We rent survey equipment to mapping crews, and need a battery quadcopter that flies a grid and photographs straight down, with satellite positioning good enough to map from. The crews change every week. They land hard, carry the aircraft in vans between sites and have few tools. What breaks in a landing must be replaceable in the field, and batteries must change by hand. Pictures and logs should come off through one USB-C socket.

Our camera and our helical satellite antenna are already chosen. We need 120 aircraft a year.

| Need | Target or limit |
|---|---|
| Payload, camera included | 0.5 kg |
| Hovering time with our camera | 40 min |
| Hovering power with our camera | 200 W |
| Battery voltage, for our chargers | 14.4 V nominal |
| Energy of any one battery, for air travel | 100 Wh at most |
| One battery fails in flight | still flies and lands under control |
| Full thrust with full payload | at least 1.5 times the weight |
| Take-off mass with our camera | 2.5 kg at most |
| Width across turning propellers | 1.2 m at most, for our landing mats |
| Packed, propellers and antenna off | inside 600 x 600 x 260 mm |
| Level drop with full payload | 100 mm without damage |
| Stopping all motors by hand on the ground | within 1 s, without software |
| Weather | 0 to 50 °C, dry, with dew and passing drizzle |
| Camera | body 64 x 56 x 24 mm; lens 50 mm across, 20 mm long; four M3 threads at 52 x 44 mm on the lens side; 165 g; 9 V, 4 W; view 84° corner to corner |
| Antenna | SMA, 1/4-36 thread; foot 31.5 mm across |

## Design

**How large the propellers can be**

Hovering power decides the size, so I start there. I budget 2.16 kg with the camera, which is 5.3 N a rotor. A 15 inch (381 mm) propeller sweeps 0.114 m², and the ideal power is 5.3^1.5 / √(2 × 1.225 × 0.114) = 23 W. With a rotor efficiency of 0.62 and 80% in motor and controller, four take about 186 W. Electronics and camera add 10 W, so I expect 196 W.

A 13 inch propeller would need about 224 W and miss the power target. A 17 inch one saves power and still fits the mat, but at the same tip gap the packed frame grows to 580 mm, with 10 mm a side for foam. That is too little in a rental van. With 15 inch, the motors stand on a 675 mm diagonal, neighbouring discs clear each other by 96 mm, and the packed frame measures 529 mm.

Because it fits unfolded, I use fixed arms. Folding arms would pack smaller, but bring four hinges that wear and go slack under hard use.

**Energy in two halves**

Forty minutes at 200 W is 133 Wh, more than one 100 Wh battery may hold. Two packs of four 5 Ah 21700 cells in series give 2 × 72 = 144 Wh at 14.4 V. Each feeds the bus through its own ideal diode, so a dead pack can't drag the other down. Full throttle draws about 46 A, and one pack's 50 A guard and 60 A cells bear that alone.

The packs slide in side by side from the tail. Their sockets float 0.8 mm in the tray and reach the power board through wires, so a careless push doesn't load the power board's solder. One captive thumb screw closes the tail door and presses both packs onto their stops.

**Direct drive**

A rotor needs 0.10 N m at 3,500 rpm in hover, and 0.21 N m at 5,000 rpm for 10.5 N. A 4006 motor of 450 rpm/V gives 0.15 N m continuously and 0.25 at peak, so no reducer is needed. With the whole payload, hover takes about 0.12 N m. The lower 684 bearing carries the 10.5 N axially, about a twentieth of its static rating.

Each speed controller sits under its motor on a 3 mm aluminium plate that spreads its heat. The printed pod round it is a fairing and carries no thrust.

**Arms and frame**

Each arm is a 12 x 10 mm carbon tube. At full thrust the moment at the outer clamp's face is 10.5 × 249.5 = 2,620 N mm. On a section modulus of 88 mm³ that is 30 MPa. An aluminium tube of that size would add 11 g an arm. Power and signal wires run inside, where nobody can snag them.

Two 2 mm phenolic laminate plates, 15 mm apart, hold each arm in two aluminium clamps 41 mm apart. The plates take an arm's moment as a couple: 10.5 × 293.5 / 17 = 181 N in each. Carbon sheet would be stiffer, but it conducts, and the power board stands 6 mm above the upper plate. A ferrule in the tube's root has flats that set the motor upright and a shoulder that sets its radius, so a replacement arm needs no alignment.

**Landing on something that may break**

Legs under the motors would give a wide stance, but every landing would bend the arms 250 mm out from their clamps, and a blow hard enough to break something would reach the drive. I put four splayed legs under the body.

Each is a 5 mm glass fibre rod with 94 mm free. At 45 GPa it yields about 9.5 N/mm at the foot, so 2.5 kg dropped 100 mm gives 114 N a foot. On smooth ground the foot bends 11 mm outward, and the rod then sees 114 × 80 / 12.3 = 740 MPa, against about 1,000 for good pultruded rod. A 4.5 mm carbon rod would pass 155 N and see 155 × 76 / 8.95 = 1,320 MPa, against 1,300 to 1,500, which is no sure margin. A 6 mm carbon rod would see less stress but pass 270 N into the frame. The rod is meant to be the piece that fails first.

It is bonded into a 7075 socket that unscrews from outside with a 7 mm spanner. The socket's M5 stud needs about 2.5 kN of preload to keep its 9 mm shoulder from tipping, 220 MPa at its root, so its tightening torque matters. Each aircraft comes with a spanner preset to 0.2 × 5 × 2,500 = 2,500 N mm, or 2.5 N m, plus the drag of the thread's locking patch. The joint is to be tested, which also has to show that drag. Friction scatters preload by about a quarter, which this torque doesn't cover: before release it needs a higher torque or a wider shoulder. Behind it, an aluminium block bridges both clamps of the nearest arm, so the landing doesn't bend a bare plate.

**The camera's suspension**

The camera hangs on four silicone balls of 0.5 N/mm. With 185 g on them it bounces at √(2,000 / 0.185) / 2π = 17 Hz, well below the rotors' 58 Hz in hover. Rigid mounting would pass all of that into the pictures. The full payload would sag 2.5 mm on them, so it gets a stiffer set. Two cushioned stops catch the cradle after 3 mm. From the lens, the feet stand over 60° off the vertical, outside the 42° half-view.

**Skin and process at 120 a year**

That volume doesn't carry injection tools. The two large shells are 1.3 mm ASA sheet, formed on one tool each, with 3° of draft on their upright belts, then trimmed and drilled. ASA bears sunlight. The caps, pods, tray and brackets have undercuts and bosses, so they are printed in ASA; side rails, belly saddle and GNSS hatch are printed in resin. Frame plates and shelf are routed flat, and the motor plates are laser-cut. Clamps, mounts and leg blocks are milled from 6061, mostly as constant sections; ferrules and leg sockets are turned from 7075.

Nose and tail cap carry a sponge seal under the roof, in a gutter that leads water down the flanks. The antenna stands on a hollow turret, with the compass below it, 67 mm above the middle of the packs.

**Stop, wiring, assembly**

A latching button on the nose holds two motor switches on. Let out, it cuts all four drives without the flight controller; I estimate 0.5 s. Each pack has a return switch that takes braking current back into it above 17.5 V, more than a full pack has.

The upper plate lies upside down with its clamp bolts standing as studs. Clamps, lower plate, rails, arms and leg blocks drop or slide on, then the nuts go on. Power board, avionics shelf, roof, camera and belly follow. The roof's screws are reached through 4 mm holes in the belly and can't fall out. Cable loops let roof and nose come away before they are unplugged.

**Check against the brief**

The nose bar, the plugged arm joints and the 16 inch propellers that go with those joints, all asked for below, aren't in the model, nor are the preset spanner and the stiffer balls.

- Payload 0.5 kg: to be tested. The thrust suffices. The camera's own balls would leave only about 0.5 mm of suspension travel, so gusts would reach the stops and blur pictures. For this load each aircraft comes with four balls of 1 N/mm, which sag 5.1 / 4 = 1.3 mm; changing them takes the belly off.
- Hovering 40 min: to be tested. It uses 93% of the nominal energy and leaves about 3 minutes. This is the tightest point: cold or aged cells may hold less, so their capacity at 0 °C must be checked and may have to grow.
- Hovering 200 W: to be tested; 196 W calculated, and 199 W if the nose bar asked for below adds 24 g.
- Voltage: met, 14.4 V. Battery energy: met, 72 Wh each against 100.
- One battery lost: to be tested; by its ratings one pack bears full throttle.
- Thrust: to be tested. 42 N against 24.5 N is 1.7 times, but nearly empty packs at 12 V leave only 5,400 rpm unloaded, so they won't give all of it. For 1.5 times they must hold 4,680 rpm, which has to be worked out from the motor's resistance.
- Mass: met, 2.16 kg against 2.5, or 2.18 kg with those 24 g.
- Width: met, 1,056 mm against 1,200. Packed: met, 529 x 529 x 227 mm inside 600 x 600 x 260; the nose bar will have to come off and fit between two arms.
- 100 mm drop: to be tested. On smooth ground the legs see 740 MPa, against about 1,000. The printed camera cradle has little margin: I estimate 13 MPa across its layers, against 15. Where rubber feet grip, the legs can't spread and the blow is harder: that force is still to be calculated, and the cradle's 2 mm walls thickened to suit.
- Stop within 1 s: missed. The drives should stop in 0.5 s, but the hand has to reach the button from below, between two turning propellers, and nobody can do that safely. Before release the button must move onto a removable nose bar that ends ahead of both discs and leaves the rangefinder's view free. The bar must lock on, because losing it in flight would cut all four drives. Its lock, its plug and its stiffness have to be worked out.
- Weather: to be tested. Motors and side vents are open, so I claim no rating against rain. How hot cells and dark shells get in the sun at 50 °C is open and needs a sum.
- Camera and antenna: met, on their own threads, four M3 at 52 x 44 mm and SMA 1/4-36.
- Positioning to map from: not shown. The L1/L2 receiver logs each picture's flash for later correction; the buyer must name the accuracy, and flights over surveyed points prove it.
- USB-C: met, behind the tail door. Batteries change without tools, a leg with one spanner, and a propeller with a 2 mm key.

Three more weak spots remain. An arm with its motor bounces at roughly 40 Hz, which the rotors cross at 2,400 rpm while running up. The controller must not let them dwell there. The camera also rocks at up to 30 Hz, so about a third of the frame's pitching at rotor speed reaches it. If that blurs test pictures, it needs softer balls. Changing an arm means taking off roof and belly, which is workshop work, so an arm broken in a landing misses the need for field repair. May the buyer's workshop do this? If not, each arm needs a plugged joint outside the shell, at a cost in mass and stiffness; its lock and its contacts have to be worked out. At 12 g each, the joints would take hover to 205 W, so 16 inch propellers must come with them: these bring it back to 193 W and still clear each other by 71 mm.

design.py (build123d, millimetres) builds the pieces and their assembly, and ends with product, the parts list, where each made piece names the folder of its shop programs. Its other words: bodies: what moves as one, the first standing still; joins: how the copies of a body hold; joints: a tree, each at 0 in the pose drawn; flexible: thin and springy; cables: drawn only; order: each copy with the way it comes from, and how far; show: about six seconds of the product at work; in_place: wound, tied or threaded where it sits; yearly: how many are made in a year; spec: the ratings, loads, sizes and flows of such a product; drives: what moves each axis; tools: tool points with their payload; balances: it walks, flies, swims or balances. Part 1 of 3:

FILE: design.py
"""Survey quadcopter: a two-plate frame in a thin shell, four tube arms with direct-drive rotors, two packs and a downward camera."""
import functools
import math

from build123d import *


# ---- Airframe. The nose is at -x; heights on the body count from the plane of the arms.
ARM_Z = 120  # arm plane above the ground
MOTOR_R = 337.5  # half the motor diagonal
ROTORS = {"front left": (225, -1, 105), "front right": (135, 1, 57), "rear right": (45, -1, 121), "rear left": (315, 1, 49)}  # arm bearing, hand (1: anticlockwise), blade bearing
ARM_ANGLES = [arm for arm, _, _ in ROTORS.values()]
M2_5_CLEAR, M3_CLEAR = 2.7, 3.4
GLUE, PRINT_PLAY = 0.1, 0.3  # bond line, and room on each side of what slides into a printed piece

# ---- Skin. Rows: x, half width, shoulder height, half width of the crown, crown height, shoulder radius, crown radius.
SEAM_X, HULL_X, END_X = 110, 120, 140
ROOF, BELLY = 61, 58
ROOF_ROWS = ((0, 78, 14, 49, ROOF, 8, 12), (45, 78, 14, 49, ROOF, 8, 12), (60, 74.5, 14, 46.5, 59, 9, 14), (80, 68.5, 14, 44, 52.5, 11, 18), (95, 63, 14, 43.5, 46, 13, 20), (SEAM_X, 57.5, 14, 44, 39, 14, 21))
BELLY_ROWS = ((0, 78, 16, 36, BELLY, 14, 22), (30, 78, 16, 36, BELLY, 14, 22), (45, 78, 16, 36, 55.5, 14, 22), (60, 74.5, 16, 37, 49.5, 14, 21), (80, 68.5, 16, 39, 41.5, 14, 19), (95, 63, 16, 41, 35.5, 13, 17), (SEAM_X, 57.5, 16, 43, 30, 12, 14))
CAP_TOP_ROWS = (ROOF_ROWS[-1], (120, 54.5, 13.5, 42, 35, 11, 18), (128, 50.5, 13, 40, 29.5, 8, 13), (134, 45, 12.5, 37, 23.5, 5, 8), (138, 38.5, 11.5, 33, 18, 3.5, 4), (END_X, 31, 10.5, 27.5, 14, 2.5, 2.5))
CAP_CHIN_ROWS = (BELLY_ROWS[-1], (120, 54.5, 15.5, 42, 27, 10, 12), (128, 50.5, 15, 40, 24, 8, 9), (134, 45, 14, 37, 21, 6, 6), (138, 38.5, 12.5, 33, 17.5, 4, 4), (END_X, 31, 10.5, 27.5, 14, 2.5, 2.5))
SHELL_STEP = 10  # between the sections of a shell
CAP_STATIONS = (SEAM_X, 115, 120, 124, 128, 131, 134, 136.3, 138, 139.2, END_X)
SHELL_DRAFT = 3  # degrees on the belt
SHELL_WALL = 1.3
RIM = 2  # each shell's rim stands off the arm plane
TRIM_PLAY = 0.25  # round the formed shells' edges
ARM_NOTCH_W, ARM_NOTCH_H = 13, 6.5
VENT_NOTCH_L, VENT_NOTCH_H = 64, 4.5
COAX_HOLE_D = 14
LENS_HOLE_D = 56  # the cradle meets its stops before the lens meets the belly
KEY_HOLE_D = 4  # under each roof screw: the key goes in and the head stays captive
SHELL_SCREW_Y = 48  # on the lower flank, at each bulkhead
SEAL_T, SEAL_SQUEEZED = 1, 0.85  # a rubber washer locks each of these screws and the door's
CAP_WALL, CAP_FACE, CAP_LIP, CAP_PLAY = 1.3, 3, 6, 0.4  # the thick face takes a thumb on the button
CAP_LEAD, CAP_TIP = 1, 1.4  # the lip's taper, and its wall at the tip
GUTTER_DEPTH, GUTTER_W = 1.2, 3.5  # in the upper lip: it holds the seal, and leads what gets past that down the flanks
CAP_SEAL = 3  # sponge D-strip, wide and high; the roof squeezes it by 25 to 35%
CAP_SCREW_X, CAP_PAD_Z, CAP_BOSS_D = 121, -28, 9  # under the nose
DOOR_PILLAR, DOOR_WEB, DOOR_SCREW_L = (10, 14), 1.6, 45  # the door's screw runs fore and aft through this pillar
DOOR_BLOCK_X, DOOR_BLOCK_W, DOOR_BOLTS = (96, 104), 20, [(99.5, -6.5), (99.5, 6.5)]
KEEPER_D, KEEPER_T, KEEPER_ROOM = 6, 0.5, (7, 8)  # the washer that keeps the screw in the door, and its counterbore
BAND_H, BAND_PROUD, BAND_END_X, BAND_BLEND = 8, 2, 119, 5
GROOVE_PLAY, RAIL_LIP = 0.4, 1.2
RING_D, RING_PROUD, RING_X = 20, 3.5, 72
VENT_L, VENT_H, VENT_T, VENT_FRAME, VENT_PROUD = 65, 11, 1.5, 5, 3
VENT_SLIT = 1  # air slits along the vent's edges
LUG_X, LUG_Y, LUG_D = 38, 69, 7
NUT_BLOCK_W, NUT_BLOCK_TOP = 12, 26
SADDLE_W, SADDLE_T, SADDLE_TOP = 44, 1.2, -14
BEAD_W, BEAD_H, BEAD_FOOT = 3.5, 1, -21  # the saddle's raised border
SADDLE_RING_D, SADDLE_BOND = 68, 0.18
HATCH_X, HATCH_L, HATCH_W, HATCH_T = 82, 30, 44, 1.5
HATCH_HOLE_D = 25
EYE_Z, EYE_W, EYE_FLOOR, EYE_X, EYE_D, EYE_BLEND = 27.5, 15, 3.7, -124.5, 6, 0.5  # the rangefinder's recess in the nose
RANGEFINDER = (6, EYE_W, 7)
BUTTON_D, BUTTON_L = 9.5, 11.5
BUTTON_THREAD = 8  # M8 x 0.75 panel bush
TURRET_FOOT, TURRET_TOP, TURRET_H, TURRET_CORNER = 51, 32, 20, 2.5
TURRET_WALL, TURRET_SCREW, NECK_SCREW_Y = 1.5, 17, 11
NECK_D, NECK_H, FIN_X, FIN_W = 32, 17, -25, 13
NECK_TOP = 2
COMPASS, COMPASS_X, COMPASS_Z = (2, 10, 10), 12.5, 9  # on a flat in the neck
ANTENNA_D, ANTENNA_TOP_D, ANTENNA_H, ANTENNA_FOOT = 31.5, 26, 63, 9
SMA_D, SMA_L, SMA_FLATS = 6.35, 11, 8  # SMA jack, 1/4-36
TAPPING_PILOT, TAPPING_CLEAR = 1.8, 2.4  # for 2.2 tapping screws

# ---- Frame
PLATE_T = 2
GAP = 15  # between the plates
DECK = GAP / 2 + PLATE_T  # outer face of either plate
PLATE_CORNERS = ((16, 42), (22, 60), (32, 73.5), (45, 73.5), (57, 71.5), (73, 57), (103, 43))  # one quarter
LOWER_WAIST = (19, 50)  # in place of the first corner: the lower plate reaches out over two dampers
PLATE_FILLET, CENTRE_WINDOW_D, END_WINDOW_X, END_WINDOW = 4, 56, 73, (40, 56)
ROOT_CLAMP_R, ARM_CLAMP_R = 44, 85  # along each arm
CLAMP_L, CLAMP_T, CLAMP_BOLT, CLAMP_SLIT, CLAMP_CORNER = 25, 6, 9.25, 1, 0.5
CLAMP_BORE, LEAD_IN = 12.1, 0.4  # the tube slides in until the slit is drawn shut
STANDOFF_X, STANDOFF_Y = (68, 96), 37
BULKHEAD_T, BULKHEAD_WEB, BULKHEAD_RIB, TONGUE_W, TONGUE_Z = 9, 3, 2, 9, -22
ARM_D, ARM_WALL = 12, 1
FERRULE_D, FERRULE_FLATS, FERRULE_BORE = 11.9, 9, 7
FERRULE_KEY, FERRULE_COLLAR, FERRULE_SPIGOT = 7.5, 2, 12  # lengths
KEY_PLAY, KEY_CORNER = 0.05, 2.3  # the ferrule's seat in the root clamp
SLEEVE_WALL, SLEEVE_L, SLEEVE_PROUD = 0.5, 6, 1  # keeps the wires off the edge at each end of an arm

# ---- Legs. Their axes meet above the centre of the frame.
LEG_BEARING, LEG_SPLAY, LEG_APEX = 54, 46.5, 23
LEG_D = 5
LEG_SEAT = 83  # from the apex to the socket's shoulder
LEG_END = 204.4  # from the apex to the rod's end
SOCKET_D, SOCKET_TIP_D, SOCKET_L, SOCKET_BARREL = 9, 6.6, 28, 11
SOCKET_RIM_D, SOCKET_RIM, SOCKET_FLARE_D, SOCKET_FLARE_END, SOCKET_FLARE_R = 11.5, 0.5, 8, 16.5, 10  # the cone flares out to a rim over the hole in the belly
SOCKET_THREAD, SOCKET_STUD, SOCKET_RELIEF, SOCKET_DEPTH, SOCKET_BORE = 5, 8, 1.5, 18, 5.1
SOCKET_FLATS, SOCKET_FLATS_FROM = 7, 14.5  # for a spanner, outside the shell
TIP_WALL, TIP_L = 0.4, 8
TIP_GRIP = 0.1  # the rubber tip is stretched over the rod
LEG_BLOCK_FLANKS, LEG_BLOCK_FACE, LEG_BLOCK_KNEE = (5, 7), 11, (69, -9)  # its flanks stand off the leg's plane, the second toward the arm
TOE_T, TOE_END_R, TOE_ROOT_R, TOE_BLEND = 2.5, (42, 88.5), (51, 81), 3.2  # a toe under each of the arm's clamps
LEG_WINDOW, LEG_WINDOW_D = (60, -8.5), 10
LEG_HOLE_D = 10  # in the lower shell

# ---- Pod and motor. The pod's origin is where the motor's axis meets the arm's.
POD_D, POD_H, POD_CENTRE, POD_TOP = 52, 34, 1.3, 10
POD_WALL = 1.3
COLLAR_D, COLLAR_X, COLLAR_BLEND = 15, -28.5, 4
POD_SCREW_X, POD_SCREW_SEAT = -14, -11.1  # its tip stands in the tube's wall, as a pin that backs the bond up
POD_KEY_D, DRAIN_D, DRAIN_Y = 5, 2.5, 7  # holes in the pod's floor
MOUNT_X, MOUNT_W, MOUNT_LIP, MOUNT_LIP_D = (-17, -4.5), 27, 1, 10.1  # the tube stops on the lip
MOUNT_EAR_Z, MOUNT_WAIST, MOUNT_BLEND, KEEL_W, KEEL_Z = -2.2, 14, 3.2, 6, -9.4
MOUNT_SCREW_X, MOUNT_SCREW_Y = (POD_SCREW_X, -7.5), 11
PEG_R, PEG_BEARING, PEG_D, PEG_TOP = 19, 76, 4, 14
LEAD_BEARING, LEAD_NOTCH_W, LEAD_NOTCH_R = 43, 9, 17
MOTOR_PLATE_D, MOTOR_PLATE_T = 42, 3
LAMP_D, LAMP_Z = 5, -13
ESC, ESC_X, PAD_T = (13, 18, 4.5), 2.5, 1  # between the motor's screws
MOTOR_D, MOTOR_H, MOTOR_FOOT_D, MOTOR_SEAT_D, BELL_RIM = 44.4, 21.5, 32, 18, (9.5, 17.6)
MOTOR_PCD, MOTOR_FOOT_H = 25, 6  # four M3
DIMPLE_D, DIMPLE_Z = 2, 3
STATOR_D, STATOR_H, STATOR_Z, SLOTS, POLES = 40, 6, 9.8, 18, 24
STATOR_BORE, TOOTH_W, AIR_GAP, MAGNET_T = 13, 2.2, 0.25, 1.2
SPOKES, SPOKE_W = 6, 3.6
SHAFT_D, SHAFT_TOP = 4, 28
BEARING_D, BEARING_W, BEARING_Z = 9, 4, (2.5, 13)  # 684

# ---- Propeller. Rows: radius, leading edge, its height, trailing edge, its height, thickness.
PROP_D = 381
HUB_D, HUB_H = 19, 4.5
BLADE_ROWS = ((0, 6, 2.2, -6, 2.2, 3.6), (8, 6, 2.2, -6, 2.2, 3.6), (18, 5.6, 2.5, -6.8, 1.2, 3.3), (30, 5.3, 2.6, -10.5, -1.2, 3), (42, 5.1, 2.6, -17, -3.6, 2.8), (58, 5, 2.6, -23.8, -5.8, 2.7), (75, 4.9, 2.6, -25.3, -6.2, 2.5),
              (92, 4.7, 2.5, -25, -5.2, 2.3), (110, 4.4, 2.4, -23.5, -3.6, 2.1), (130, 4.2, 2.3, -21, -2.1, 1.9), (150, 3.8, 2.3, -17.3, -0.9, 1.7), (170, 3.4, 2.3, -11.7, 0.3, 1.4), (182, 3, 2.3, -7, 1.1, 1.2), (PROP_D / 2, 1.5, 2.2, -2, 1.8, 1))
BLADE_STATIONS = (0, 6, 12, 18, 25, 33, 42, 52, 63, 75, 88, 102, 116, 130, 143, 155, 165, 173, 180, 185, 188.5, PROP_D / 2)
BLADE_EDGE = 0.7  # a land on both edges
PROP_SCREW_R, PROP_SCREW_BEARING = 6, 65
PROP_PLATE = (20, 10, 1.5)

# ---- Packs and tray
CELL_D, CELL_L, CELL_Y, STRIP_T = 21.5, 70.2, 10.95, 0.3  # 21700 cells
CELL_BUTTON_D, INSULATOR = 10, (11, 21, 0.3)  # the plus end, and the ring that covers the can's rim round it
SEPARATOR_H, SEPARATOR_T = 21.6, 0.4  # fish paper: a wall between the two columns, from the guard board to the bridge
CROSSING_X, CROSSING_L, CROSSING_Z = 50, 14, 6.2  # notches where the balance leads change sides, far from bare metal
CELL_PAD, CELL_PAD_SQUEEZED = (3, 36, 12), 2  # the foam takes up the scatter of the cells' length
PACK_W, PACK_H, PACK_WALL, PACK_FLOOR, PACK_Y, PACK_X = 45.7, 23.6, 0.9, 1.2, 23.7, -54.4
PACK_CAP, PACK_LEAD, GUARD_X, GUARD_T = 2.5, 2, 8, 4
PACK_VENT, PACK_VENT_X = (12, 2), (47, 118)
CELL_X = (GUARD_X + GUARD_T + STRIP_T, GUARD_X + GUARD_T + 3 * STRIP_T + CELL_L)
PACK_L = CELL_X[1] + CELL_L + STRIP_T + CELL_PAD_SQUEEZED + PACK_FLOOR
HANDLE_X, HANDLE_W, HANDLE_H, HANDLE_DROP, HANDLE_BAR, HANDLE_SIDE = 128, 28, 6, 6, 5, 3
BUMPER_H, BUMPER_X = 3, 130.5  # squeezed against the handles
TAB_W, TAB_L, TAB_BEARING, BRIDGE_W = 7, 10, 46, 16  # copper strip; a tab's tail lies in the cusp on its own side of the separator
XT60, XT60_NOSE, XT60_LEAD, XT60_PITCH = (15.6, 8.2), (13.4, 6.2, 7), 0.5, 7.2  # XT60 body section, mating nose, chamfers and pins
XT60_L, XT60_FLANGE, XT60_EARS, XT60_CUP = 16, (27, 3), 20.5, 4  # XT60E-M panel socket: flange, pitch of its holes, solder cups
XT60_PROUD, XT60_RISE = 1.6, 4.3  # the pack stops on the tray while its plug's shoulder is 0.5 short of the socket
CHEEK, FLANGE_SLOT, FLOAT = 2, 3.3, 0.8  # each socket's flange floats between two cheeks of the tray's front wall
CUSHION, CUSHION_SQUEEZED = 2, 1.4  # foam round the flange centres it
SOCKET_KEEPER, SOCKET_KEEPER_SCREWS = (7, 92), [(0, -42.5), (0, 0), (0, 42.5)]
TRAY_X, TRAY_FLOOR, TRAY_WALL, HOOP_X, HOOP_L = (PACK_X - 2 * CHEEK - FLANGE_SLOT, 92), 2, 1.2, (-52, 8, 88), 8
GUIDE_H, FLARE, TRAY_WINDOW_W, FRONT_WINDOW = 11, 2, 62, (38, 8)  # rails from hoop to hoop, the mouths' flare, and windows in floor and front wall
TRAY_W, TRAY_H = 2 * (PACK_Y + PACK_W / 2 + PRINT_PLAY + TRAY_WALL), TRAY_FLOOR + PACK_H + 2 * PRINT_PLAY + TRAY_WALL
PACK_Z = DECK + TRAY_FLOOR + PACK_H / 2
HANDLE_Z, PLUG_Z = PACK_Z - HANDLE_DROP, PACK_Z + XT60_RISE
FLANGE_X, KEEPER_Z = (TRAY_X[0] + PACK_X) / 2, PLUG_Z + XT60[1] / 2 + CUSHION_SQUEEZED

# ---- Boards and payload
BOARD_X, BOARD, BOARD_SPACER = -86, (48, 84, 1.6), 6
BOARD_Z = DECK + BOARD_SPACER
PIGTAIL_D, PIGTAIL_X, PIGTAIL_Y, PIGTAIL_HOLE = 3.2, -5.5, 25.5, 3  # 14 AWG silicone wire from each pack socket into the board
ARM_SOCKETS = {"front left": (-18, -1), "rear left": (-6, 1), "rear right": (6, -1), "front right": (18, 1)}  # under the board's middle: y, and the side that minus is on
XT30, XT30_NOSE, XT30_BASE, XT30_PLUG_L = (10.2, 5.2), (8.6, 3.6, 5.5), 4, 13  # XT30 body section and mating nose
ARM_PIN_PITCH, ARM_PIN_HOLE = 5, 1.8  # XT30UPB
BOARD_PLUG_X, BOARD_PLUGS = -106, {"controller A": -20, "button A": -9.7, "camera": 0, "button B": 9.7, "controller B": 20}  # along the front edge
POST_X, POST_Y, POST_L, POST_D, POST_WAIST, POST_END = 30, 51.5, 26.5, 6, 4.6, 7
SHELF_Z = DECK + TRAY_FLOOR + POST_L
SHELF_CORNERS = ((62, 21), (40, 24), (36, 56), (24, 56), (18, 26), (-18, 26), (-24, 56), (-36, 56), (-42, 24), (-78, 21))  # one half
DAMPER_D, DAMPER_H, DAMPER_NECK, DAMPER_FLANGE, DAMPER_WALL = 13, 10, 7, (10, 1.5), 1  # hollow balls, 0.5 N/mm each
DAMPER_X, DAMPER_Y = 41, 37  # one at the middle of each side: the camera bounces at 17 Hz and rocks at 30 at most, the rotors turn at 50 to 83
STOP_X, STOP_Y, STOP_HOLE_D, STOP_WASHER = 43, 15, 9, (3.2, 12, 1)  # two stops catch the cradle after 3
STOP_L, STOP_BUFFER = 20, (5.5, 12, 5)  # a stop's standoff, and the silicone ring that is stretched over it and cushions a landing
STOP_WEDGE_W, STOP_POCKET_D = 19, 15  # a wedge backs the cradle's ear round each buffer
CONTROLLER_X, CONTROLLER, CONTROLLER_PITCH = -24, (38, 38, 16), 30.5  # 30.5 mm stack pattern
RECEIVER_X, RECEIVER, RECEIVER_HOLES = 37, (44, 36, 9), (36, 28)
RADIO_X, RADIO, RADIO_HOLES = -65, (24, 38, 8), 28
USB_X, USB_Y, USB_HUB, USB_THREADS = 93, -22.5, (20, 22, 7), [(5, -7), (5, 7)]  # between the plates, behind the tail door
USB_C, USB_TONGUE = (8.4, 2.6, 6.2), (6.7, 0.7, 4.5)  # USB Type-C socket
PATCH_D, PATCH_H = 22, 8
CAMERA, CAMERA_Z, CAMERA_HOLES, LENS_D, LENS_L = (64, 56, 24), -37, (52, 44), 50, 20
PLUG_H, PLUG_L, PLUG_KEY, PLUG_GRIP = 2.8, 4, 0.3, 0.04  # JST SH, 1 mm pitch, held by friction
CRADLE_T, CRADLE_GUSSET, CRADLE_EAR, CAMERA_PORT_Z, CRADLE_WINDOW = 2, 1.5, 7, 8, (10, 7)  # an ear reaches so far round its holes

UP = (Align.CENTER, Align.CENTER, Align.MIN)
DOWN = (Align.CENTER, Align.CENTER, Align.MAX)
FLIP = Rot(180, 0, 0)
ALONG_X = Plane.YZ.location


# ---------------------------------------------------------------- places and curves
def polar(radius, bearing, across=0):
    """The point at that radius and bearing, moved to its left by across."""
    c, s = math.cos(math.radians(bearing)), math.sin(math.radians(bearing))
    return radius * c - across * s, radius * s + across * c


def four(x, y):
    return [(-x, -y), (-x, y), (x, y), (x, -y)]


LEG_BEARINGS = (180 + LEG_BEARING, 180 - LEG_BEARING, LEG_BEARING, -LEG_BEARING)
CLAMP_BOLTS = [polar(r, a, side * CLAMP_BOLT) for a in ARM_ANGLES for r in (ROOT_CLAMP_R, ARM_CLAMP_R) for side in (-1, 1)]
STANDOFFS = [p for x in STANDOFF_X for p in four(x, STANDOFF_Y)]
FRONT_STANDOFFS, REAR_STANDOFFS = [p for p in STANDOFFS if p[0] < 0], [p for p in STANDOFFS if p[0] > 0]
LEG_SIDES = [1 if (leg - arm) % 360 < 180 else -1 for leg, arm in zip(LEG_BEARINGS, ARM_ANGLES)]  # 1: the leg stands to the left of its arm
LEG_BOLTS = [polar(r, a, side * CLAMP_BOLT) for a, side in zip(ARM_ANGLES, LEG_SIDES) for r in (ROOT_CLAMP_R, ARM_CLAMP_R)]  # these clamp bolts hold the leg blocks too
TOE_HOLES = [polar(r, min(ARM_ANGLES) - LEG_BEARING, CLAMP_BOLT) for r in (ROOT_CLAMP_R, ARM_CLAMP_R)]  # the same, along and across a leg's plane
CAMERA_DAMPERS = [(-DAMPER_X, 0), (0, -DAMPER_Y), (DAMPER_X, 0), (0, DAMPER_Y)]
CAMERA_STOPS = [(-STOP_X, -STOP_Y), (STOP_X, STOP_Y)]
CAMERA_SCREWS = four(CAMERA_HOLES[0] / 2, CAMERA_HOLES[1] / 2)
CONTROLLER_THREADS = four(CONTROLLER_PITCH / 2, CONTROLLER_PITCH / 2)
CONTROLLER_SCREWS = [(CONTROLLER_X + x, y) for x, y in CONTROLLER_THREADS]
USB_SCREWS = [(USB_X + x, USB_Y + y) for x, y in USB_THREADS]
MODULE_SCREWS = [*((RECEIVER_X + x, y) for x, y in four(RECEIVER_HOLES[0] / 2, RECEIVER_HOLES[1] / 2)), (RADIO_X, -RADIO_HOLES / 2), (RADIO_X, RADIO_HOLES / 2)]
MOTOR_SCREWS = [polar(MOTOR_PCD / 2, a) for a in (0, 90, 180, 270)]
MOUNT_SCREWS = [(x, side * MOUNT_SCREW_Y) for x in MOUNT_SCREW_X for side in (-1, 1)]
MOUNT_L, PLATE_SEAT = MOUNT_X[1] - MOUNT_X[0], POD_TOP - MOTOR_PLATE_T
PEGS = [Rot(0, 0, side * PEG_BEARING) * Pos(PEG_R, 0) for side in (-1, 1)]
SHOULDER_R = ROOT_CLAMP_R + CLAMP_T / 2  # the ferrule stops here
ARM_ROOT = SHOULDER_R + FERRULE_COLLAR
ARM_L = MOTOR_R + MOUNT_X[1] - MOUNT_LIP - ARM_ROOT


def eased(rows, x):
    """The row at x, on curves that pass through the given rows and never overshoot them."""
    rates = [[(v - u) / (b[0] - a[0]) for u, v in zip(a, b)] for a, b in zip(rows, rows[1:])]
    slopes = [rates[0], *([2 * p * q / (p + q) if p * q > 0 else 0 for p, q in zip(a, b)] for a, b in zip(rates, rates[1:])), rates[-1]]
    k = max([0, *(i for i in range(len(rows) - 1) if rows[i][0] <= x)])
    h = rows[k + 1][0] - rows[k][0]
    t = (x - rows[k][0]) / h
    return [(1 + 2 * t) * (1 - t) ** 2 * a + t * (1 - t) ** 2 * h * p + t * t * (3 - 2 * t) * b + t * t * (t - 1) * h * q for a, b, p, q in zip(rows[k], rows[k + 1], slopes[k], slopes[k + 1])]


def contour(rows, x, inset=0):
    """A quarter of the skin at x as (y, z): foot of the belt, then start, middle and end of the shoulder's arc and of the crown's."""
    _, width, shoulder, crown, height, *radii = eased(rows, abs(x))
    corners = [Vector(width, 0), Vector(width - shoulder * math.tan(math.radians(SHELL_DRAFT)), shoulder), Vector(crown, height), Vector(0, height)]
    points = [(width - inset, 0)]
    for before, corner, after, radius in zip(corners, corners[1:], corners[2:], radii):
        a, b = (before - corner).normalized(), (after - corner).normalized()
        half, inward = math.radians(a.get_angle(b)) / 2, (a + b).normalized()
        centre = corner + inward * (radius / math.sin(half))
        ways = [(corner + a * (radius / math.tan(half)) - centre).normalized(), -inward, (corner + b * (radius / math.tan(half)) - centre).normalized()]
        points += [tuple(centre + way * (radius - inset))[:2] for way in ways]
    return points


def arch(rows, x, inset, side, at):
    """Belts, shoulders, flanks and crown of one half of a section, which stands at x = at."""
    right = [Vector(at, y, side * z) for y, z in contour(rows, x, inset)]
    p = right + [Vector(q.X, -q.Y, q.Z) for q in reversed(right)]
    return [edge for k in range(0, 12, 3) for edge in (Edge.make_line(p[k], p[k + 1]), Edge.make_three_point_arc(*p[k + 1:k + 4]))] + [Edge.make_line(p[12], p[13])]


@functools.cache
def hull(side, inset=0):
    """The solid above (1) or below (-1) the arm plane, so far inside the skin; it runs on past the cap seams."""
    wires = []
    for x in range(-HULL_X, HULL_X + 1, SHELL_STEP):
        edges = arch(ROOF_ROWS if side > 0 else BELLY_ROWS, x, inset, side, x)
        wires.append(Wire([*edges, Edge.make_line(edges[-1] @ 1, edges[0] @ 0)]))
    return Solid.make_loft(wires)


def cap_section(x, inset, at):
    return Wire(arch(CAP_TOP_ROWS, x, inset, 1, at) + arch(CAP_CHIN_ROWS, x, inset, -1, at))


@functools.cache
def cap_body(inset=0):
    """The solid of an end cap at +x, so far inside the skin."""
    return Solid.make_loft([cap_section(x, inset, x - inset) for x in CAP_STATIONS])


def half_width(x):
    return eased(ROOF_ROWS if abs(x) <= SEAM_X else CAP_TOP_ROWS, abs(x))[1]


def flank_strip(inner, outer, stations=range(-SEAM_X, SEAM_X + 1, SHELL_STEP)):
    """Plan of a strip along the left flank, between two distances from the skin."""
    with BuildSketch() as strip:
        with BuildLine():
            a, b = (Spline([(x, -half_width(x) - d) for x in stations]) for d in (inner, outer))
            Line(a @ 0, b @ 0)
            Line(a @ 1, b @ 1)
        make_face()
    return strip.sketch


@functools.cache
def shell_screw_plane(x, y):
    """On the lower shell's flank at that place, with z pointing out."""
    point, normal = next(hit for face in hull(-1).faces() if (hit := face.find_intersection_points(Axis((x, y, 0), (0, 0, -1)))) and hit[0][0].Z < -RIM)[0]
    return Plane(point, z_dir=normal)


def hatch_plane():
    """On the rear slope in the middle of the hatch, with z pointing out."""
    a, b, c = (eased(ROOF_ROWS, HATCH_X + d)[4] for d in (-1, 0, 1))
    return Plane((HATCH_X, 0, b), x_dir=(2, 0, c - a), z_dir=(a - c, 0, 2))


def leg_place(bearing, along):
    """On a leg's axis, so far from the apex, with z pointing to the foot."""
    return Pos(0, 0, LEG_APEX) * Rot(0, 0, bearing) * Rot(0, 180 - LEG_SPLAY, 0) * Pos(0, 0, along)


SHELL_SCREWS = four(STANDOFF_X[1], SHELL_SCREW_Y)


# ---------------------------------------------------------------- skin
@functools.cache
def formed_shell(side):
    """A shell as trimmed, with the notches for arms and vents."""
    with BuildPart() as shell:
        add(hull(side))
        Box(2 * (SEAM_X - TRIM_PLAY), 2 * END_X, 2 * END_X, mode=Mode.INTERSECT)
        add(hull(side, SHELL_WALL), mode=Mode.SUBTRACT)
        Box(2 * END_X, 2 * END_X, 2 * RIM, mode=Mode.SUBTRACT)
        for bearing in ARM_ANGLES[:2]:
            Box(2 * END_X, ARM_NOTCH_W, 2 * ARM_NOTCH_H, rotation=(0, 0, bearing), mode=Mode.SUBTRACT)
        Box(VENT_NOTCH_L, 2 * END_X, 2 * VENT_NOTCH_H, mode=Mode.SUBTRACT)
    return shell.part


def make_upper_shell():
    with BuildPart() as shell:
        add(formed_shell(1))
        with Locations((0, 0, ROOF)):
            Cylinder(COAX_HOLE_D / 2, 8, mode=Mode.SUBTRACT)
            with Locations(*four(TURRET_SCREW, TURRET_SCREW)):
                Cylinder(M2_5_CLEAR / 2, 8, mode=Mode.SUBTRACT)
        with Locations(hatch_plane().location):
            Cylinder(HATCH_HOLE_D / 2, 8, mode=Mode.SUBTRACT)
    return shell.part


def make_lower_shell():
    with BuildPart() as shell:
        add(formed_shell(-1))
        with Locations((0, 0, -BELLY)):
            Cylinder(LENS_HOLE_D / 2, 10, mode=Mode.SUBTRACT)
        with Locations(*(leg_place(a, LEG_SEAT) for a in LEG_BEARINGS)):
            Cylinder(LEG_HOLE_D / 2, SOCKET_L, align=UP, mode=Mode.SUBTRACT)
        with Locations(*(shell_screw_plane(*p).location for p in SHELL_SCREWS)):
            Cylinder(M3_CLEAR / 2, 8, mode=Mode.SUBTRACT)
        with Locations(*four(LUG_X, LUG_Y)):
            Cylinder(KEY_HOLE_D / 2, BELLY, align=DOWN, mode=Mode.SUBTRACT)
    return shell.part


def make_side_rail():
    """Covers the seam, holds both shells' rims in grooves, and frames the arms and the vent."""
    lip = -SHELL_WALL - 2 * GROOVE_PLAY
    with BuildPart() as rings:
        for bearing in (225, 315):
            with BuildSketch(Plane((0, 0, 0), z_dir=(*polar(1, bearing), 0))):
                Circle(RING_D / 2)
        extrude(amount=END_X)
        extrude(flank_strip(GROOVE_PLAY, RING_PROUD), RING_D, both=True, mode=Mode.INTERSECT)
    with BuildPart() as rail:
        with BuildSketch(Plane.XZ) as side_view:  # the band blends into the rings and the vent's frame
            Rectangle(2 * HULL_X, BAND_H)
            SlotOverall(VENT_L + 2 * VENT_FRAME - 1, VENT_H + 2 * VENT_FRAME - 1)
            with Locations((-RING_X, 0), (RING_X, 0)):
                Circle(RING_D / 2 - 0.5)
            fillet([v for v in side_view.vertices() if abs(v.X) < SEAM_X and abs(abs(v.Y) - BAND_H / 2) < 0.01], BAND_BLEND)
        extrude(amount=END_X)
        extrude(flank_strip(lip - RAIL_LIP, BAND_PROUD), RING_D, both=True, mode=Mode.INTERSECT)
        for side in (-1, 1):
            extrude(Pos(0, 0, side * (RIM - TRIM_PLAY)) * flank_strip(lip, GROOVE_PLAY + 0.1), RING_D, dir=(0, 0, side), mode=Mode.SUBTRACT)
            extrude(Pos(0, 0, side * BAND_H / 2) * flank_strip(2 * lip, 0), RING_D, dir=(0, 0, side), mode=Mode.SUBTRACT)
        add(rings.part)
        with BuildSketch(Plane.XZ.offset(half_width(0) + GROOVE_PLAY + 0.2)):
            SlotOverall(VENT_L + 2 * VENT_FRAME, VENT_H + 2 * VENT_FRAME)
        extrude(amount=VENT_PROUD - GROOVE_PLAY - 0.2)
        chamfer(rail.faces().filter_by(Plane.XZ).sort_by(Axis.Y)[0].edges(), 0.6)
        with BuildSketch(Plane.XZ.offset(half_width(0) + VENT_PROUD - VENT_T - 0.3)):
            SlotOverall(VENT_L, VENT_H)
        extrude(amount=VENT_PROUD, mode=Mode.SUBTRACT)
        with BuildSketch(Plane.XZ):
            SlotOverall(VENT_L - 2, VENT_H - 2)
        extrude(amount=END_X, mode=Mode.SUBTRACT)
        with Locations((-LUG_X, -LUG_Y), (LUG_X, -LUG_Y)):
            Cylinder(LUG_D / 2, GAP)
            Box(LUG_D - 2, half_width(0) + lip - RAIL_LIP / 2 - LUG_Y, BAND_H - 1, align=(Align.CENTER, Align.MAX, Align.CENTER))
            Cylinder(M2_5_CLEAR / 2 + 0.1, GAP, mode=Mode.SUBTRACT)
        chamfer([face.outer_wire().edge() for face in rail.faces().filter_by(Plane.XY) if abs(abs(face.center().Z) - GAP / 2) < 0.01], LEAD_IN)  # the lugs slide in between the plates
        for bearing in (225, 315):
            with BuildSketch(Plane((0, 0, 0), z_dir=(*polar(1, bearing), 0))):
                Circle(ARM_D / 2 + 0.3)
        extrude(amount=END_X, mode=Mode.SUBTRACT)
    return rail.part


def make_vent():
    with BuildPart() as vent:
        with BuildSketch():
            SlotOverall(VENT_L - 0.4, VENT_H - 0.4)
            with GridLocations(VENT_L / 3 - 2, VENT_H / 2, 3, 2):
                SlotOverall(VENT_L / 3 - 4, VENT_SLIT, mode=Mode.SUBTRACT)
        extrude(amount=VENT_T)
    return vent.part


GUTTER_INSET = SHELL_WALL + CAP_PLAY + GUTTER_DEPTH


@functools.cache
def end_cap():
    """What nose and tail share, at +x: the skin, a tapered lip that enters the shells, with a gutter under the roof, and the ends of the band."""
    lip, tip = SHELL_WALL + CAP_PLAY, SEAM_X - CAP_LIP
    upper = ((GUTTER_INSET, SEAM_X), (GUTTER_INSET, SEAM_X - GUTTER_W), (lip, SEAM_X - GUTTER_W - GUTTER_DEPTH), (lip + CAP_LEAD, tip))
    lower = ((lip, SEAM_X), (lip, SEAM_X - 2), (lip + CAP_LEAD, tip))
    with BuildPart() as band:
        extrude(flank_strip(-CAP_WALL / 2, BAND_PROUD, (SEAM_X, (SEAM_X + BAND_END_X) / 2, BAND_END_X)), BAND_H / 2, both=True)
        mirror(about=Plane.XZ)
    with BuildPart() as spigot:
        for stations, half in ((upper, Keep.TOP), (lower, Keep.BOTTOM)):
            add(Solid.make_loft([cap_section(SEAM_X, inset, x) for inset, x in stations], ruled=True).split(Plane.XY, half))
        with BuildSketch(Plane.XZ):  # flared notches clear the rails
            root = BAND_H / 2 + 0.5
            Polygon((tip, -root - CAP_LEAD), (SEAM_X, -root), (SEAM_X, root), (tip, root + CAP_LEAD), align=None)
        extrude(amount=END_X, both=True, mode=Mode.SUBTRACT)
    with BuildPart() as room:
        add(cap_body(CAP_WALL))
        split(bisect_by=Plane.YZ.offset(SEAM_X + 1.5))
        split(bisect_by=Plane.YZ.offset(END_X - CAP_FACE), keep=Keep.BOTTOM)
        extrude(Face(cap_section(SEAM_X, lip + CAP_LEAD + CAP_TIP, SEAM_X + 2)), CAP_LIP + 3, dir=(-1, 0, 0))
    with BuildPart() as cap:
        add(cap_body())
        add(band.part)
        add(spigot.part)
        add(room.part, mode=Mode.SUBTRACT)
    return cap.part


def make_cap_seal():
    """Stuck into the gutter from rail to rail, and drawn as it is before the cap goes in."""
    with BuildPart() as seal:
        extrude(Face(cap_section(SEAM_X, GUTTER_INSET - CAP_SEAL, SEAM_X)), CAP_SEAL, dir=(-1, 0, 0))
        fillet(seal.faces().filter_by(Plane.YZ).edges(), CAP_SEAL / 2 - 0.1)
        extrude(Face(cap_section(SEAM_X, GUTTER_INSET, SEAM_X)), CAP_SEAL, dir=(-1, 0, 0), mode=Mode.SUBTRACT)
        split(bisect_by=Plane.XY.offset(BAND_H / 2 + CAP_LEAD))
    return seal.part


def make_nose_cap():
    def eye(grow):
        with BuildSketch(Plane.YZ.offset(EYE_X + grow)) as outline:
            with Locations((0, EYE_Z - EYE_FLOOR - grow)):
                Trapezoid(EYE_W + 3 * grow, 2 * (EYE_FLOOR + grow) + 0.6, 68, align=(Align.CENTER, Align.MIN))
            fillet(outline.vertices().group_by(Axis.Y)[-1], 3.5 + grow)
            fillet(outline.vertices().group_by(Axis.Y)[0], 1 + grow)
        return outline.sketch
    with BuildPart() as hood:
        extrude(eye(CAP_WALL), -20)
        add(cap_body(CAP_WALL / 2).rotate(Axis.Z, 180), mode=Mode.INTERSECT)
    with BuildPart() as cap:
        add(end_cap().rotate(Axis.Z, 180))
        add(hood.part)
        with Locations((-CAP_SCREW_X, 0, CAP_PAD_Z)):
            Cylinder(CAP_BOSS_D / 2, TONGUE_Z - CAP_PAD_Z, align=UP)
            Cylinder(M3_CLEAR / 2, 20, mode=Mode.SUBTRACT)
        extrude(eye(0), -20, mode=Mode.SUBTRACT)
        skin = cap.faces().filter_by(GeomType.BSPLINE).sort_by_distance((EYE_X, 0, ROOF))[0]
        fillet(skin.inner_wires()[0].edges(), EYE_BLEND)
        with Locations((EYE_X, 0, EYE_Z)):
            Cylinder(EYE_D / 2 + PRINT_PLAY, 4, rotation=(0, 90, 0), mode=Mode.SUBTRACT)
        with Locations((-END_X, 0, 0)):
            Cylinder(BUTTON_THREAD / 2 + PRINT_PLAY, 3 * CAP_FACE, rotation=(0, 90, 0), mode=Mode.SUBTRACT)
    return cap.part


def make_tail_door():
    """Its screw draws the pillar onto the door block, and so presses both packs onto their stops."""
    with BuildPart() as posts:
        with BuildSketch(Plane.YZ.offset(BUMPER_X)):
            with Locations((-PACK_Y, HANDLE_Z), (PACK_Y, HANDLE_Z)):
                Circle(5)
        extrude(amount=END_X - HANDLE_X)
        with Locations((SEAM_X, 0)):
            Box(END_X - SEAM_X, DOOR_WEB, ROOF, align=(Align.MIN, Align.CENTER, Align.MIN))
        add(cap_body(CAP_WALL / 2), mode=Mode.INTERSECT)
    with BuildPart() as door:
        add(end_cap())
        add(posts.part)
        with BuildSketch(Plane.YZ.offset(DOOR_BLOCK_X[1])):
            RectangleRounded(*DOOR_PILLAR, 1)
        extrude(amount=END_X - 1 - DOOR_BLOCK_X[1])
        with Locations(Plane.YZ.offset(DOOR_BLOCK_X[1]).location):
            Cylinder(KEEPER_ROOM[0] / 2, KEEPER_ROOM[1], align=UP, mode=Mode.SUBTRACT)
            Cylinder(M3_CLEAR / 2, DOOR_SCREW_L, align=UP, mode=Mode.SUBTRACT)
    return door.part


def make_door_block():
    """Bolted between the plates. Its insert goes in from the front, so that the door's pull seats it."""
    front, back = DOOR_BLOCK_X
    with BuildPart() as block:
        with BuildSketch():
            with Locations(((front + back) / 2, 0)):
                RectangleRounded(back - front, DOOR_BLOCK_W, 1)
            with Locations(*DOOR_BOLTS):
                Circle(M2_5_CLEAR / 2 + 0.1, mode=Mode.SUBTRACT)
        extrude(amount=GAP / 2, both=True)
        with Locations(Plane.YZ.offset(front).location):
            Cylinder(2, 5.5, align=UP, mode=Mode.SUBTRACT)  # M3 heat-set insert
        with Locations(Plane.YZ.offset(back).location):
            CounterSinkHole(M3_CLEAR / 2, M3_CLEAR / 2 + CAP_LEAD, counter_sink_angle=90)
    return block.part


def make_belly_saddle():
    """Stiffens the belly round the lens; a bead runs round it."""
    with BuildSketch() as plan:
        Rectangle(SADDLE_W, 2 * END_X)
        Circle(SADDLE_RING_D / 2)
        fillet(plan.vertices().filter_by_position(Axis.Y, -SADDLE_RING_D, SADDLE_RING_D), 10)
    with BuildPart() as field:
        with BuildSketch(Plane.XY.offset(BEAD_FOOT)):
            add(plan.sketch)
            offset(amount=-BEAD_W)
        extrude(amount=-BELLY)
        add(hull(-1, -SADDLE_BOND - SADDLE_T), mode=Mode.SUBTRACT)
    with BuildPart() as saddle:
        with BuildSketch(Plane.XY.offset(SADDLE_TOP)):
            add(plan.sketch)
            Circle(LENS_HOLE_D / 2 - 1, mode=Mode.SUBTRACT)
        extrude(amount=-BELLY)
        add(hull(-1, -SADDLE_BOND - SADDLE_T - BEAD_H), mode=Mode.INTERSECT)
        add(hull(-1, -SADDLE_BOND), mode=Mode.SUBTRACT)
        add(field.part, mode=Mode.SUBTRACT)
    return saddle.part


def make_gnss_hatch():
    """A radio-clear window over the second receiver, with a spigot that locates it."""
    with BuildPart() as hatch:
        with BuildSketch(hatch_plane()):
            RectangleRounded(HATCH_L, HATCH_W, 4)
        extrude(amount=5, both=True)
        add(hull(1, -GLUE - HATCH_T), mode=Mode.INTERSECT)
        add(hull(1, -GLUE), mode=Mode.SUBTRACT)
        with BuildSketch(hatch_plane().offset(0.6)):
            Circle(HATCH_HOLE_D / 2 - 0.3)
        extrude(amount=-0.6 - SHELL_WALL)
    return hatch.part


def make_nut_block():
    """Bonded inside the upper shell; it stands on the upper plate."""
    with BuildPart() as block:
        with BuildSketch(Plane.YZ):
            with BuildLine():
                p = [(y - LUG_Y, z - DECK) for y, z in contour(ROOF_ROWS, LUG_X, SHELL_WALL + GLUE)]
                on = lambda a, b, z: (a[0] + (b[0] - a[0]) * (z - a[1]) / (b[1] - a[1]), z)
                top = on(p[3], p[4], NUT_BLOCK_TOP - DECK)
                Polyline(p[3], top, (-4.5, top[1]), (-4.5, 0), on(p[0], p[1], 0), p[1])
                ThreePointArc(*p[1:4])
            make_face()
        extrude(amount=NUT_BLOCK_W / 2, both=True)
        Cylinder(3.5 / 2, 7.5, align=UP, mode=Mode.SUBTRACT)  # M2.5 heat-set insert
    return block.part


def turret_body(inset=0):
    with BuildPart() as body:
        for width, z in ((TURRET_FOOT, 0), (TURRET_TOP, TURRET_H)):
            with BuildSketch(Plane.XY.offset(z)) as level:
                Rectangle(width - 2 * inset, width - 2 * inset)
                chamfer(level.vertices(), TURRET_CORNER - inset / 2)
        loft()
    return body.part


def make_turret():
    with BuildPart() as room:
        add(turret_body(TURRET_WALL))
        split(bisect_by=Plane.XY.offset(TURRET_H - TURRET_WALL), keep=Keep.BOTTOM)
        with Locations(*four(TURRET_SCREW + 2, TURRET_SCREW + 2)):
            Box(10, 10, TURRET_H, align=UP, mode=Mode.SUBTRACT)  # corner bosses
    with BuildPart() as turret:
        add(turret_body())
        add(room.part, mode=Mode.SUBTRACT)
        with Locations(*four(TURRET_SCREW, TURRET_SCREW)):
            Cylinder(TAPPING_PILOT / 2, 7, align=UP, mode=Mode.SUBTRACT)
        with Locations((0, 0, TURRET_H)):
            Cylinder(COAX_HOLE_D / 2, 6, mode=Mode.SUBTRACT)
            with Locations((0, -NECK_SCREW_Y), (0, NECK_SCREW_Y)):
                Cylinder(M2_5_CLEAR / 2, 2 * TURRET_WALL, mode=Mode.SUBTRACT)
    return turret.part


def make_neck():
    """Carries the antenna's jack and, far from the packs' current, the compass; the telemetry aerial lies in its fin."""
    with BuildPart() as neck:
        with BuildSketch(Plane.XY.offset(NECK_H)):
            with Locations((FIN_X / 2, 0)):
                RectangleRounded(-FIN_X, FIN_W, 1)
        extrude(amount=-NECK_H - TURRET_H + 3)
        add(Pos(0, 0, -TURRET_H) * turret_body(-GLUE), mode=Mode.SUBTRACT)
        Cylinder(NECK_D / 2, NECK_H, align=UP)
        with BuildSketch(Plane.XY.offset(NECK_H - NECK_TOP)):
            Circle(NECK_D / 2 - TURRET_WALL)
            with Locations((FIN_X / 2, 0)):
                Rectangle(-FIN_X - 2 * TURRET_WALL, FIN_W - 2 * TURRET_WALL)
            with Locations((0, -NECK_SCREW_Y - 2), (0, NECK_SCREW_Y + 2)):
                SlotOverall(10, 6, rotation=90, mode=Mode.SUBTRACT)
            with Locations((COMPASS_X, 0)):
                Rectangle(NECK_D, NECK_D, align=(Align.MIN, Align.CENTER), mode=Mode.SUBTRACT)
        extrude(amount=-NECK_H - TURRET_H, mode=Mode.SUBTRACT)
        with Locations((0, -NECK_SCREW_Y), (0, NECK_SCREW_Y)):
            Cylinder(TAPPING_PILOT / 2, 7, align=UP, mode=Mode.SUBTRACT)
        with BuildSketch(Plane.XY.offset(NECK_H - NECK_TOP)):  # keeps the jack from turning with the antenna
            Circle(SMA_FLATS / 2 + 2.5)
            Rectangle(2, 2 * NECK_SCREW_Y)  # ribs to the screws' bosses
            RegularPolygon(SMA_FLATS / 2 + PRINT_PLAY, 6, major_radius=False, mode=Mode.SUBTRACT)
        extrude(amount=-2)
        Cylinder(SMA_D / 2 + PRINT_PLAY, NECK_H, align=UP, mode=Mode.SUBTRACT)
    return neck.part


# ---------------------------------------------------------------- frame
def frame_plate_outline(waist):
    quarter = [waist, *PLATE_CORNERS[1:]]
    half = [(-x, y) for x, y in reversed(quarter)] + quarter
    with BuildSketch() as outline:
        Polygon(*reversed(half + [(-x, -y) for x, y in half]), align=None)
        fillet(outline.vertices(), PLATE_FILLET)
        Circle(CENTRE_WINDOW_D / 2, mode=Mode.SUBTRACT)
        with Locations((-END_WINDOW_X, 0), (END_WINDOW_X, 0)):
            RectangleRounded(*END_WINDOW, 2 * PLATE_FILLET, mode=Mode.SUBTRACT)
    return outline.sketch


UPPER_PLATE_HOLES = {M2_5_CLEAR: CLAMP_BOLTS + four(LUG_X, LUG_Y) + DOOR_BOLTS, M3_CLEAR: STANDOFFS + four(POST_X, POST_Y) + USB_SCREWS}
LOWER_PLATE_HOLES = {M2_5_CLEAR: CLAMP_BOLTS + four(LUG_X, LUG_Y) + DOOR_BOLTS, M3_CLEAR: STANDOFFS + CAMERA_STOPS}
SHELF_HOLES = {M3_CLEAR: four(POST_X, POST_Y) + CONTROLLER_SCREWS + MODULE_SCREWS}


def routed_plate(outline, holes):
    with BuildPart() as plate:
        extrude(outline, PLATE_T, dir=(0, 0, 1))
        for d, places in holes.items():
            with Locations(*places):
                Cylinder(d / 2, PLATE_T, align=UP, mode=Mode.SUBTRACT)
    return plate.part


def make_upper_plate():
    return routed_plate(frame_plate_outline(PLATE_CORNERS[0]), UPPER_PLATE_HOLES)


def make_lower_plate():
    return routed_plate(frame_plate_outline(LOWER_WAIST), {**LOWER_PLATE_HOLES, DAMPER_NECK: CAMERA_DAMPERS})


def make_shelf():
    with BuildSketch() as outline:
        Polygon(*SHELF_CORNERS, *((x, -y) for x, y in reversed(SHELF_CORNERS)), align=None)
        fillet(outline.vertices(), PLATE_FILLET)
        with Locations((CONTROLLER_X, 0), (RECEIVER_X, 0)):
            RectangleRounded(22, 22, PLATE_FILLET, mode=Mode.SUBTRACT)
    return routed_plate(outline.sketch, SHELF_HOLES)


def tube_seat():
    with BuildSketch() as seat:
        Circle(CLAMP_BORE / 2)
    return seat.sketch


def ferrule_seat():
    with BuildSketch() as seat:
        RectangleRounded(FERRULE_D + KEY_PLAY, FERRULE_FLATS + KEY_PLAY, KEY_CORNER)
    return seat.sketch


def clamp_blank(seat):
    with BuildPart() as blank:
        with BuildSketch():
            RectangleRounded(CLAMP_L, GAP, CLAMP_CORNER)
            add(seat, mode=Mode.SUBTRACT)
        extrude(amount=CLAMP_T / 2, both=True)
        chamfer(blank.faces().sort_by(Axis.Z)[-1].inner_wires()[0].edges(), LEAD_IN)
    return blank.part


def slit_clamp(seat):
    """The arm runs along z; the bolt across the slit squeezes it."""
    with BuildPart() as clamp:
        add(clamp_blank(seat))
        with Locations((-CLAMP_BOLT, 0), (CLAMP_BOLT, 0)):
            Cylinder(M2_5_CLEAR / 2, GAP, rotation=(90, 0, 0), mode=Mode.SUBTRACT)
        Box(CLAMP_L, CLAMP_SLIT, CLAMP_T, align=(Align.MIN, Align.CENTER, Align.CENTER), mode=Mode.SUBTRACT)
    return clamp.part


def make_arm_clamp():
    return slit_clamp(tube_seat())


def make_root_clamp():
    return slit_clamp(ferrule_seat())

def make_root_ferrule():
    """Its flats clock the arm and their shoulder, at z = 0, sets the motor's radius."""
    with BuildPart() as ferrule:
        with BuildSketch(Plane.XZ):
            bore, outside, spigot, end = FERRULE_BORE / 2, FERRULE_D / 2, (ARM_D - 2 * ARM_WALL - GLUE) / 2, FERRULE_COLLAR + FERRULE_SPIGOT
            Polygon((bore, -FERRULE_KEY), (outside, -FERRULE_KEY), (outside, FERRULE_COLLAR), (spigot, FERRULE_COLLAR), (spigot, end), (bore, end), align=None)
        revolve()
        ends = ferrule.edges().filter_by(GeomType.CIRCLE).group_by(Axis.Z)
        chamfer(ends[0] + ends[-1], LEAD_IN)
        with Locations((0, -FERRULE_FLATS / 2 - 1), (0, FERRULE_FLATS / 2 + 1)):
            Box(FERRULE_D, 2, FERRULE_KEY, align=DOWN, mode=Mode.SUBTRACT)
    return ferrule.part


def bulkhead(rib_x):
    """Hangs under an end of the lower plate and takes the lower shell's screws."""
    x = STANDOFF_X[1]
    with BuildPart() as bar:
        with Locations((x + rib_x, 0, -DECK)):
            Box(BULKHEAD_RIB, 2 * STANDOFF_Y - 9, -TONGUE_Z - DECK, align=DOWN)
        with Locations((x, 0, -DECK)):
            Box(BULKHEAD_T, 2 * SHELL_SCREW_Y + 8, BULKHEAD_WEB, align=DOWN)
            with Locations((0, -SHELL_SCREW_Y + 1.9), (0, SHELL_SCREW_Y - 1.9)):
                Box(BULKHEAD_T, 11.8, BELLY, align=DOWN)
        for y in (-SHELL_SCREW_Y, SHELL_SCREW_Y):
            with Locations(shell_screw_plane(x, y).offset(-SHELL_WALL).location):
                Box(4 * BELLY, 4 * BELLY, BELLY, align=UP, mode=Mode.SUBTRACT)
                Cylinder(2, 6.2, align=DOWN, mode=Mode.SUBTRACT)  # M3 heat-set insert
        with Locations((x, 0, -DECK - 19.5)):
            Box(2 * BULKHEAD_T, 2 * END_X, BELLY, align=DOWN, mode=Mode.SUBTRACT)  # clears the belly's round edge
        with Locations((x, -STANDOFF_Y), (x, STANDOFF_Y)):
            Cylinder(M3_CLEAR / 2, BELLY, align=DOWN, mode=Mode.SUBTRACT)
    return bar.part


def make_bulkhead():
    """The front one; its tongue takes the nose cap's screw."""
    with BuildPart() as front:
        add(bulkhead(0))
        with BuildSketch(Plane.XY.offset(-DECK)):
            with Locations(((STANDOFF_X[1] + CAP_SCREW_X) / 2, 0)):
                SlotCenterToCenter(CAP_SCREW_X - STANDOFF_X[1], TONGUE_W)
        extrude(amount=TONGUE_Z + DECK)
        with Locations((CAP_SCREW_X, 0, TONGUE_Z)):
            Cylinder(2, 7.5, align=UP, mode=Mode.SUBTRACT)  # M3 heat-set insert
    return front.part


def make_tail_bulkhead():
    with BuildPart() as rear:
        add(bulkhead((BULKHEAD_RIB - BULKHEAD_T) / 2))
        with Locations(*DOOR_BOLTS):
            Cylinder(4.5, BELLY, mode=Mode.SUBTRACT)  # room for the door block's nuts
    return rear.part


def make_arm():
    with BuildPart() as arm:
        with BuildSketch(Plane.YZ):
            Circle(ARM_D / 2)
            Circle(ARM_D / 2 - ARM_WALL, mode=Mode.SUBTRACT)
        extrude(amount=ARM_L)
        chamfer(arm.edges().filter_by(GeomType.CIRCLE), 0.3)
        with Locations((MOTOR_R + POD_SCREW_X - ARM_ROOT, 0)):
            Cylinder(M2_5_CLEAR / 2, ARM_D, align=DOWN, mode=Mode.SUBTRACT)  # for the pod screw's tip
    return arm.part


def sleeve(seat):
    return ring(seat - 2 * SLEEVE_WALL, seat - GLUE, SLEEVE_L)


def leg_spot(along, across=0):
    """On a leg's axis in the leg block's side view: radius, and height over the lower plate's underside."""
    r, z = polar(along, LEG_SPLAY - 90, across)
    return r, z + LEG_APEX + DECK


def leg_block_section():
    """The side view: x runs outward, y up."""
    (inner, outer), (heel, instep) = TOE_END_R, TOE_ROOT_R
    low, high = leg_spot(LEG_SEAT, -LEG_BLOCK_FACE / 2), leg_spot(LEG_SEAT, LEG_BLOCK_FACE / 2)
    with BuildSketch() as section:
        Polygon((outer, 0), (inner, 0), (inner, -TOE_T), (heel, -TOE_T), (heel, low[1] + (low[0] - heel) / math.tan(math.radians(LEG_SPLAY))), low, high, LEG_BLOCK_KNEE, (instep, -TOE_T), (outer, -TOE_T), align=None)
        fillet([v for v in section.vertices() if not heel - 1 < v.X < instep + 1 or v.Y < LEG_BLOCK_KNEE[1] - 1], CLAMP_CORNER)
    return section.sketch


def make_leg_block():
    """A bridge from one clamp of an arm to the other: a landing goes through them into the tube, and doesn't bend the plate. The leg breaks first, and screws out."""
    with BuildPart() as block:
        with BuildSketch(Plane.XY.offset(-LEG_BLOCK_FLANKS[0])) as profile:
            add(leg_block_section())
            hollows = (LEG_BLOCK_KNEE, *((r, -TOE_T) for r in TOE_ROOT_R))
            fillet([profile.vertices().sort_by_distance(corner)[0] for corner in hollows], TOE_BLEND)
            with Locations(LEG_WINDOW):
                Circle(LEG_WINDOW_D / 2, mode=Mode.SUBTRACT)
        extrude(amount=sum(LEG_BLOCK_FLANKS))
        with Locations(*((r, 0, -across) for r, across in TOE_HOLES)):
            Cylinder(M2_5_CLEAR / 2, 3 * TOE_T, rotation=(90, 0, 0), mode=Mode.SUBTRACT)
        with Locations(Plane((*leg_spot(LEG_SEAT), 0), z_dir=(*polar(1, LEG_SPLAY - 90), 0)).location):
            Cylinder(SOCKET_THREAD / 2, 4 * SOCKET_STUD, mode=Mode.SUBTRACT)  # M5, through
    return block.part


def make_mirrored_leg_block():
    with BuildPart() as block:
        add(make_leg_block())
        mirror(about=Plane.XY, mode=Mode.REPLACE)
    return block.part


def make_leg_socket():
    with BuildPart() as socket:
        with BuildSketch(Plane.XZ):
            with BuildLine():
                thread, root = SOCKET_THREAD / 2, SOCKET_THREAD / 2 - 0.6
                rim, waist = (SOCKET_RIM_D / 2, SOCKET_BARREL + SOCKET_RIM), (SOCKET_FLARE_D / 2, SOCKET_FLARE_END)
                Polyline(waist, (SOCKET_TIP_D / 2, SOCKET_L), (SOCKET_BORE / 2, SOCKET_L), (SOCKET_BORE / 2, SOCKET_L - SOCKET_DEPTH), (0, SOCKET_L - SOCKET_DEPTH - 0.3 * SOCKET_BORE), (0, -SOCKET_STUD), (root, -SOCKET_STUD),
                         (thread, -SOCKET_STUD + 0.6), (thread, -SOCKET_RELIEF), (root, -SOCKET_RELIEF), (root, 0), (SOCKET_D / 2, 0), (SOCKET_D / 2, SOCKET_BARREL), (SOCKET_RIM_D / 2, SOCKET_BARREL), rim)
                RadiusArc(rim, waist, SOCKET_FLARE_R)
            make_face()
        revolve()
        with Locations((0, -SOCKET_FLATS / 2 - 1, SOCKET_FLATS_FROM), (0, SOCKET_FLATS / 2 + 1, SOCKET_FLATS_FROM)):
            Box(SOCKET_RIM_D, 2, SOCKET_L, align=UP, mode=Mode.SUBTRACT)
    return socket.part


LEG_TOP = LEG_SEAT + SOCKET_L - SOCKET_DEPTH


def make_leg():
    with BuildPart() as leg:
        Cylinder(LEG_D / 2, LEG_END - LEG_TOP, align=UP)
    return leg.part


def make_leg_tip():
    with BuildPart() as tip:
        with Locations((0, 0, 1)):
            Cylinder(LEG_D / 2 + TIP_WALL, TIP_L, align=DOWN)
        fillet(tip.edges().group_by(Axis.Z)[-1], 1.2)
        Cylinder(LEG_D / 2 - TIP_GRIP, TIP_L, align=DOWN, mode=Mode.SUBTRACT)
    return tip.part


# ---------------------------------------------------------------- pod, motor and propeller
def spheroid(inset):
    with BuildPart() as body:
        with BuildSketch(Plane.XZ):
            with Locations((0, POD_CENTRE)):
                Ellipse(POD_D / 2 - inset, POD_H / 2 - inset)
            split(bisect_by=Plane.YZ)
        revolve()
    return body.part.rotate(Axis.Z, 20)
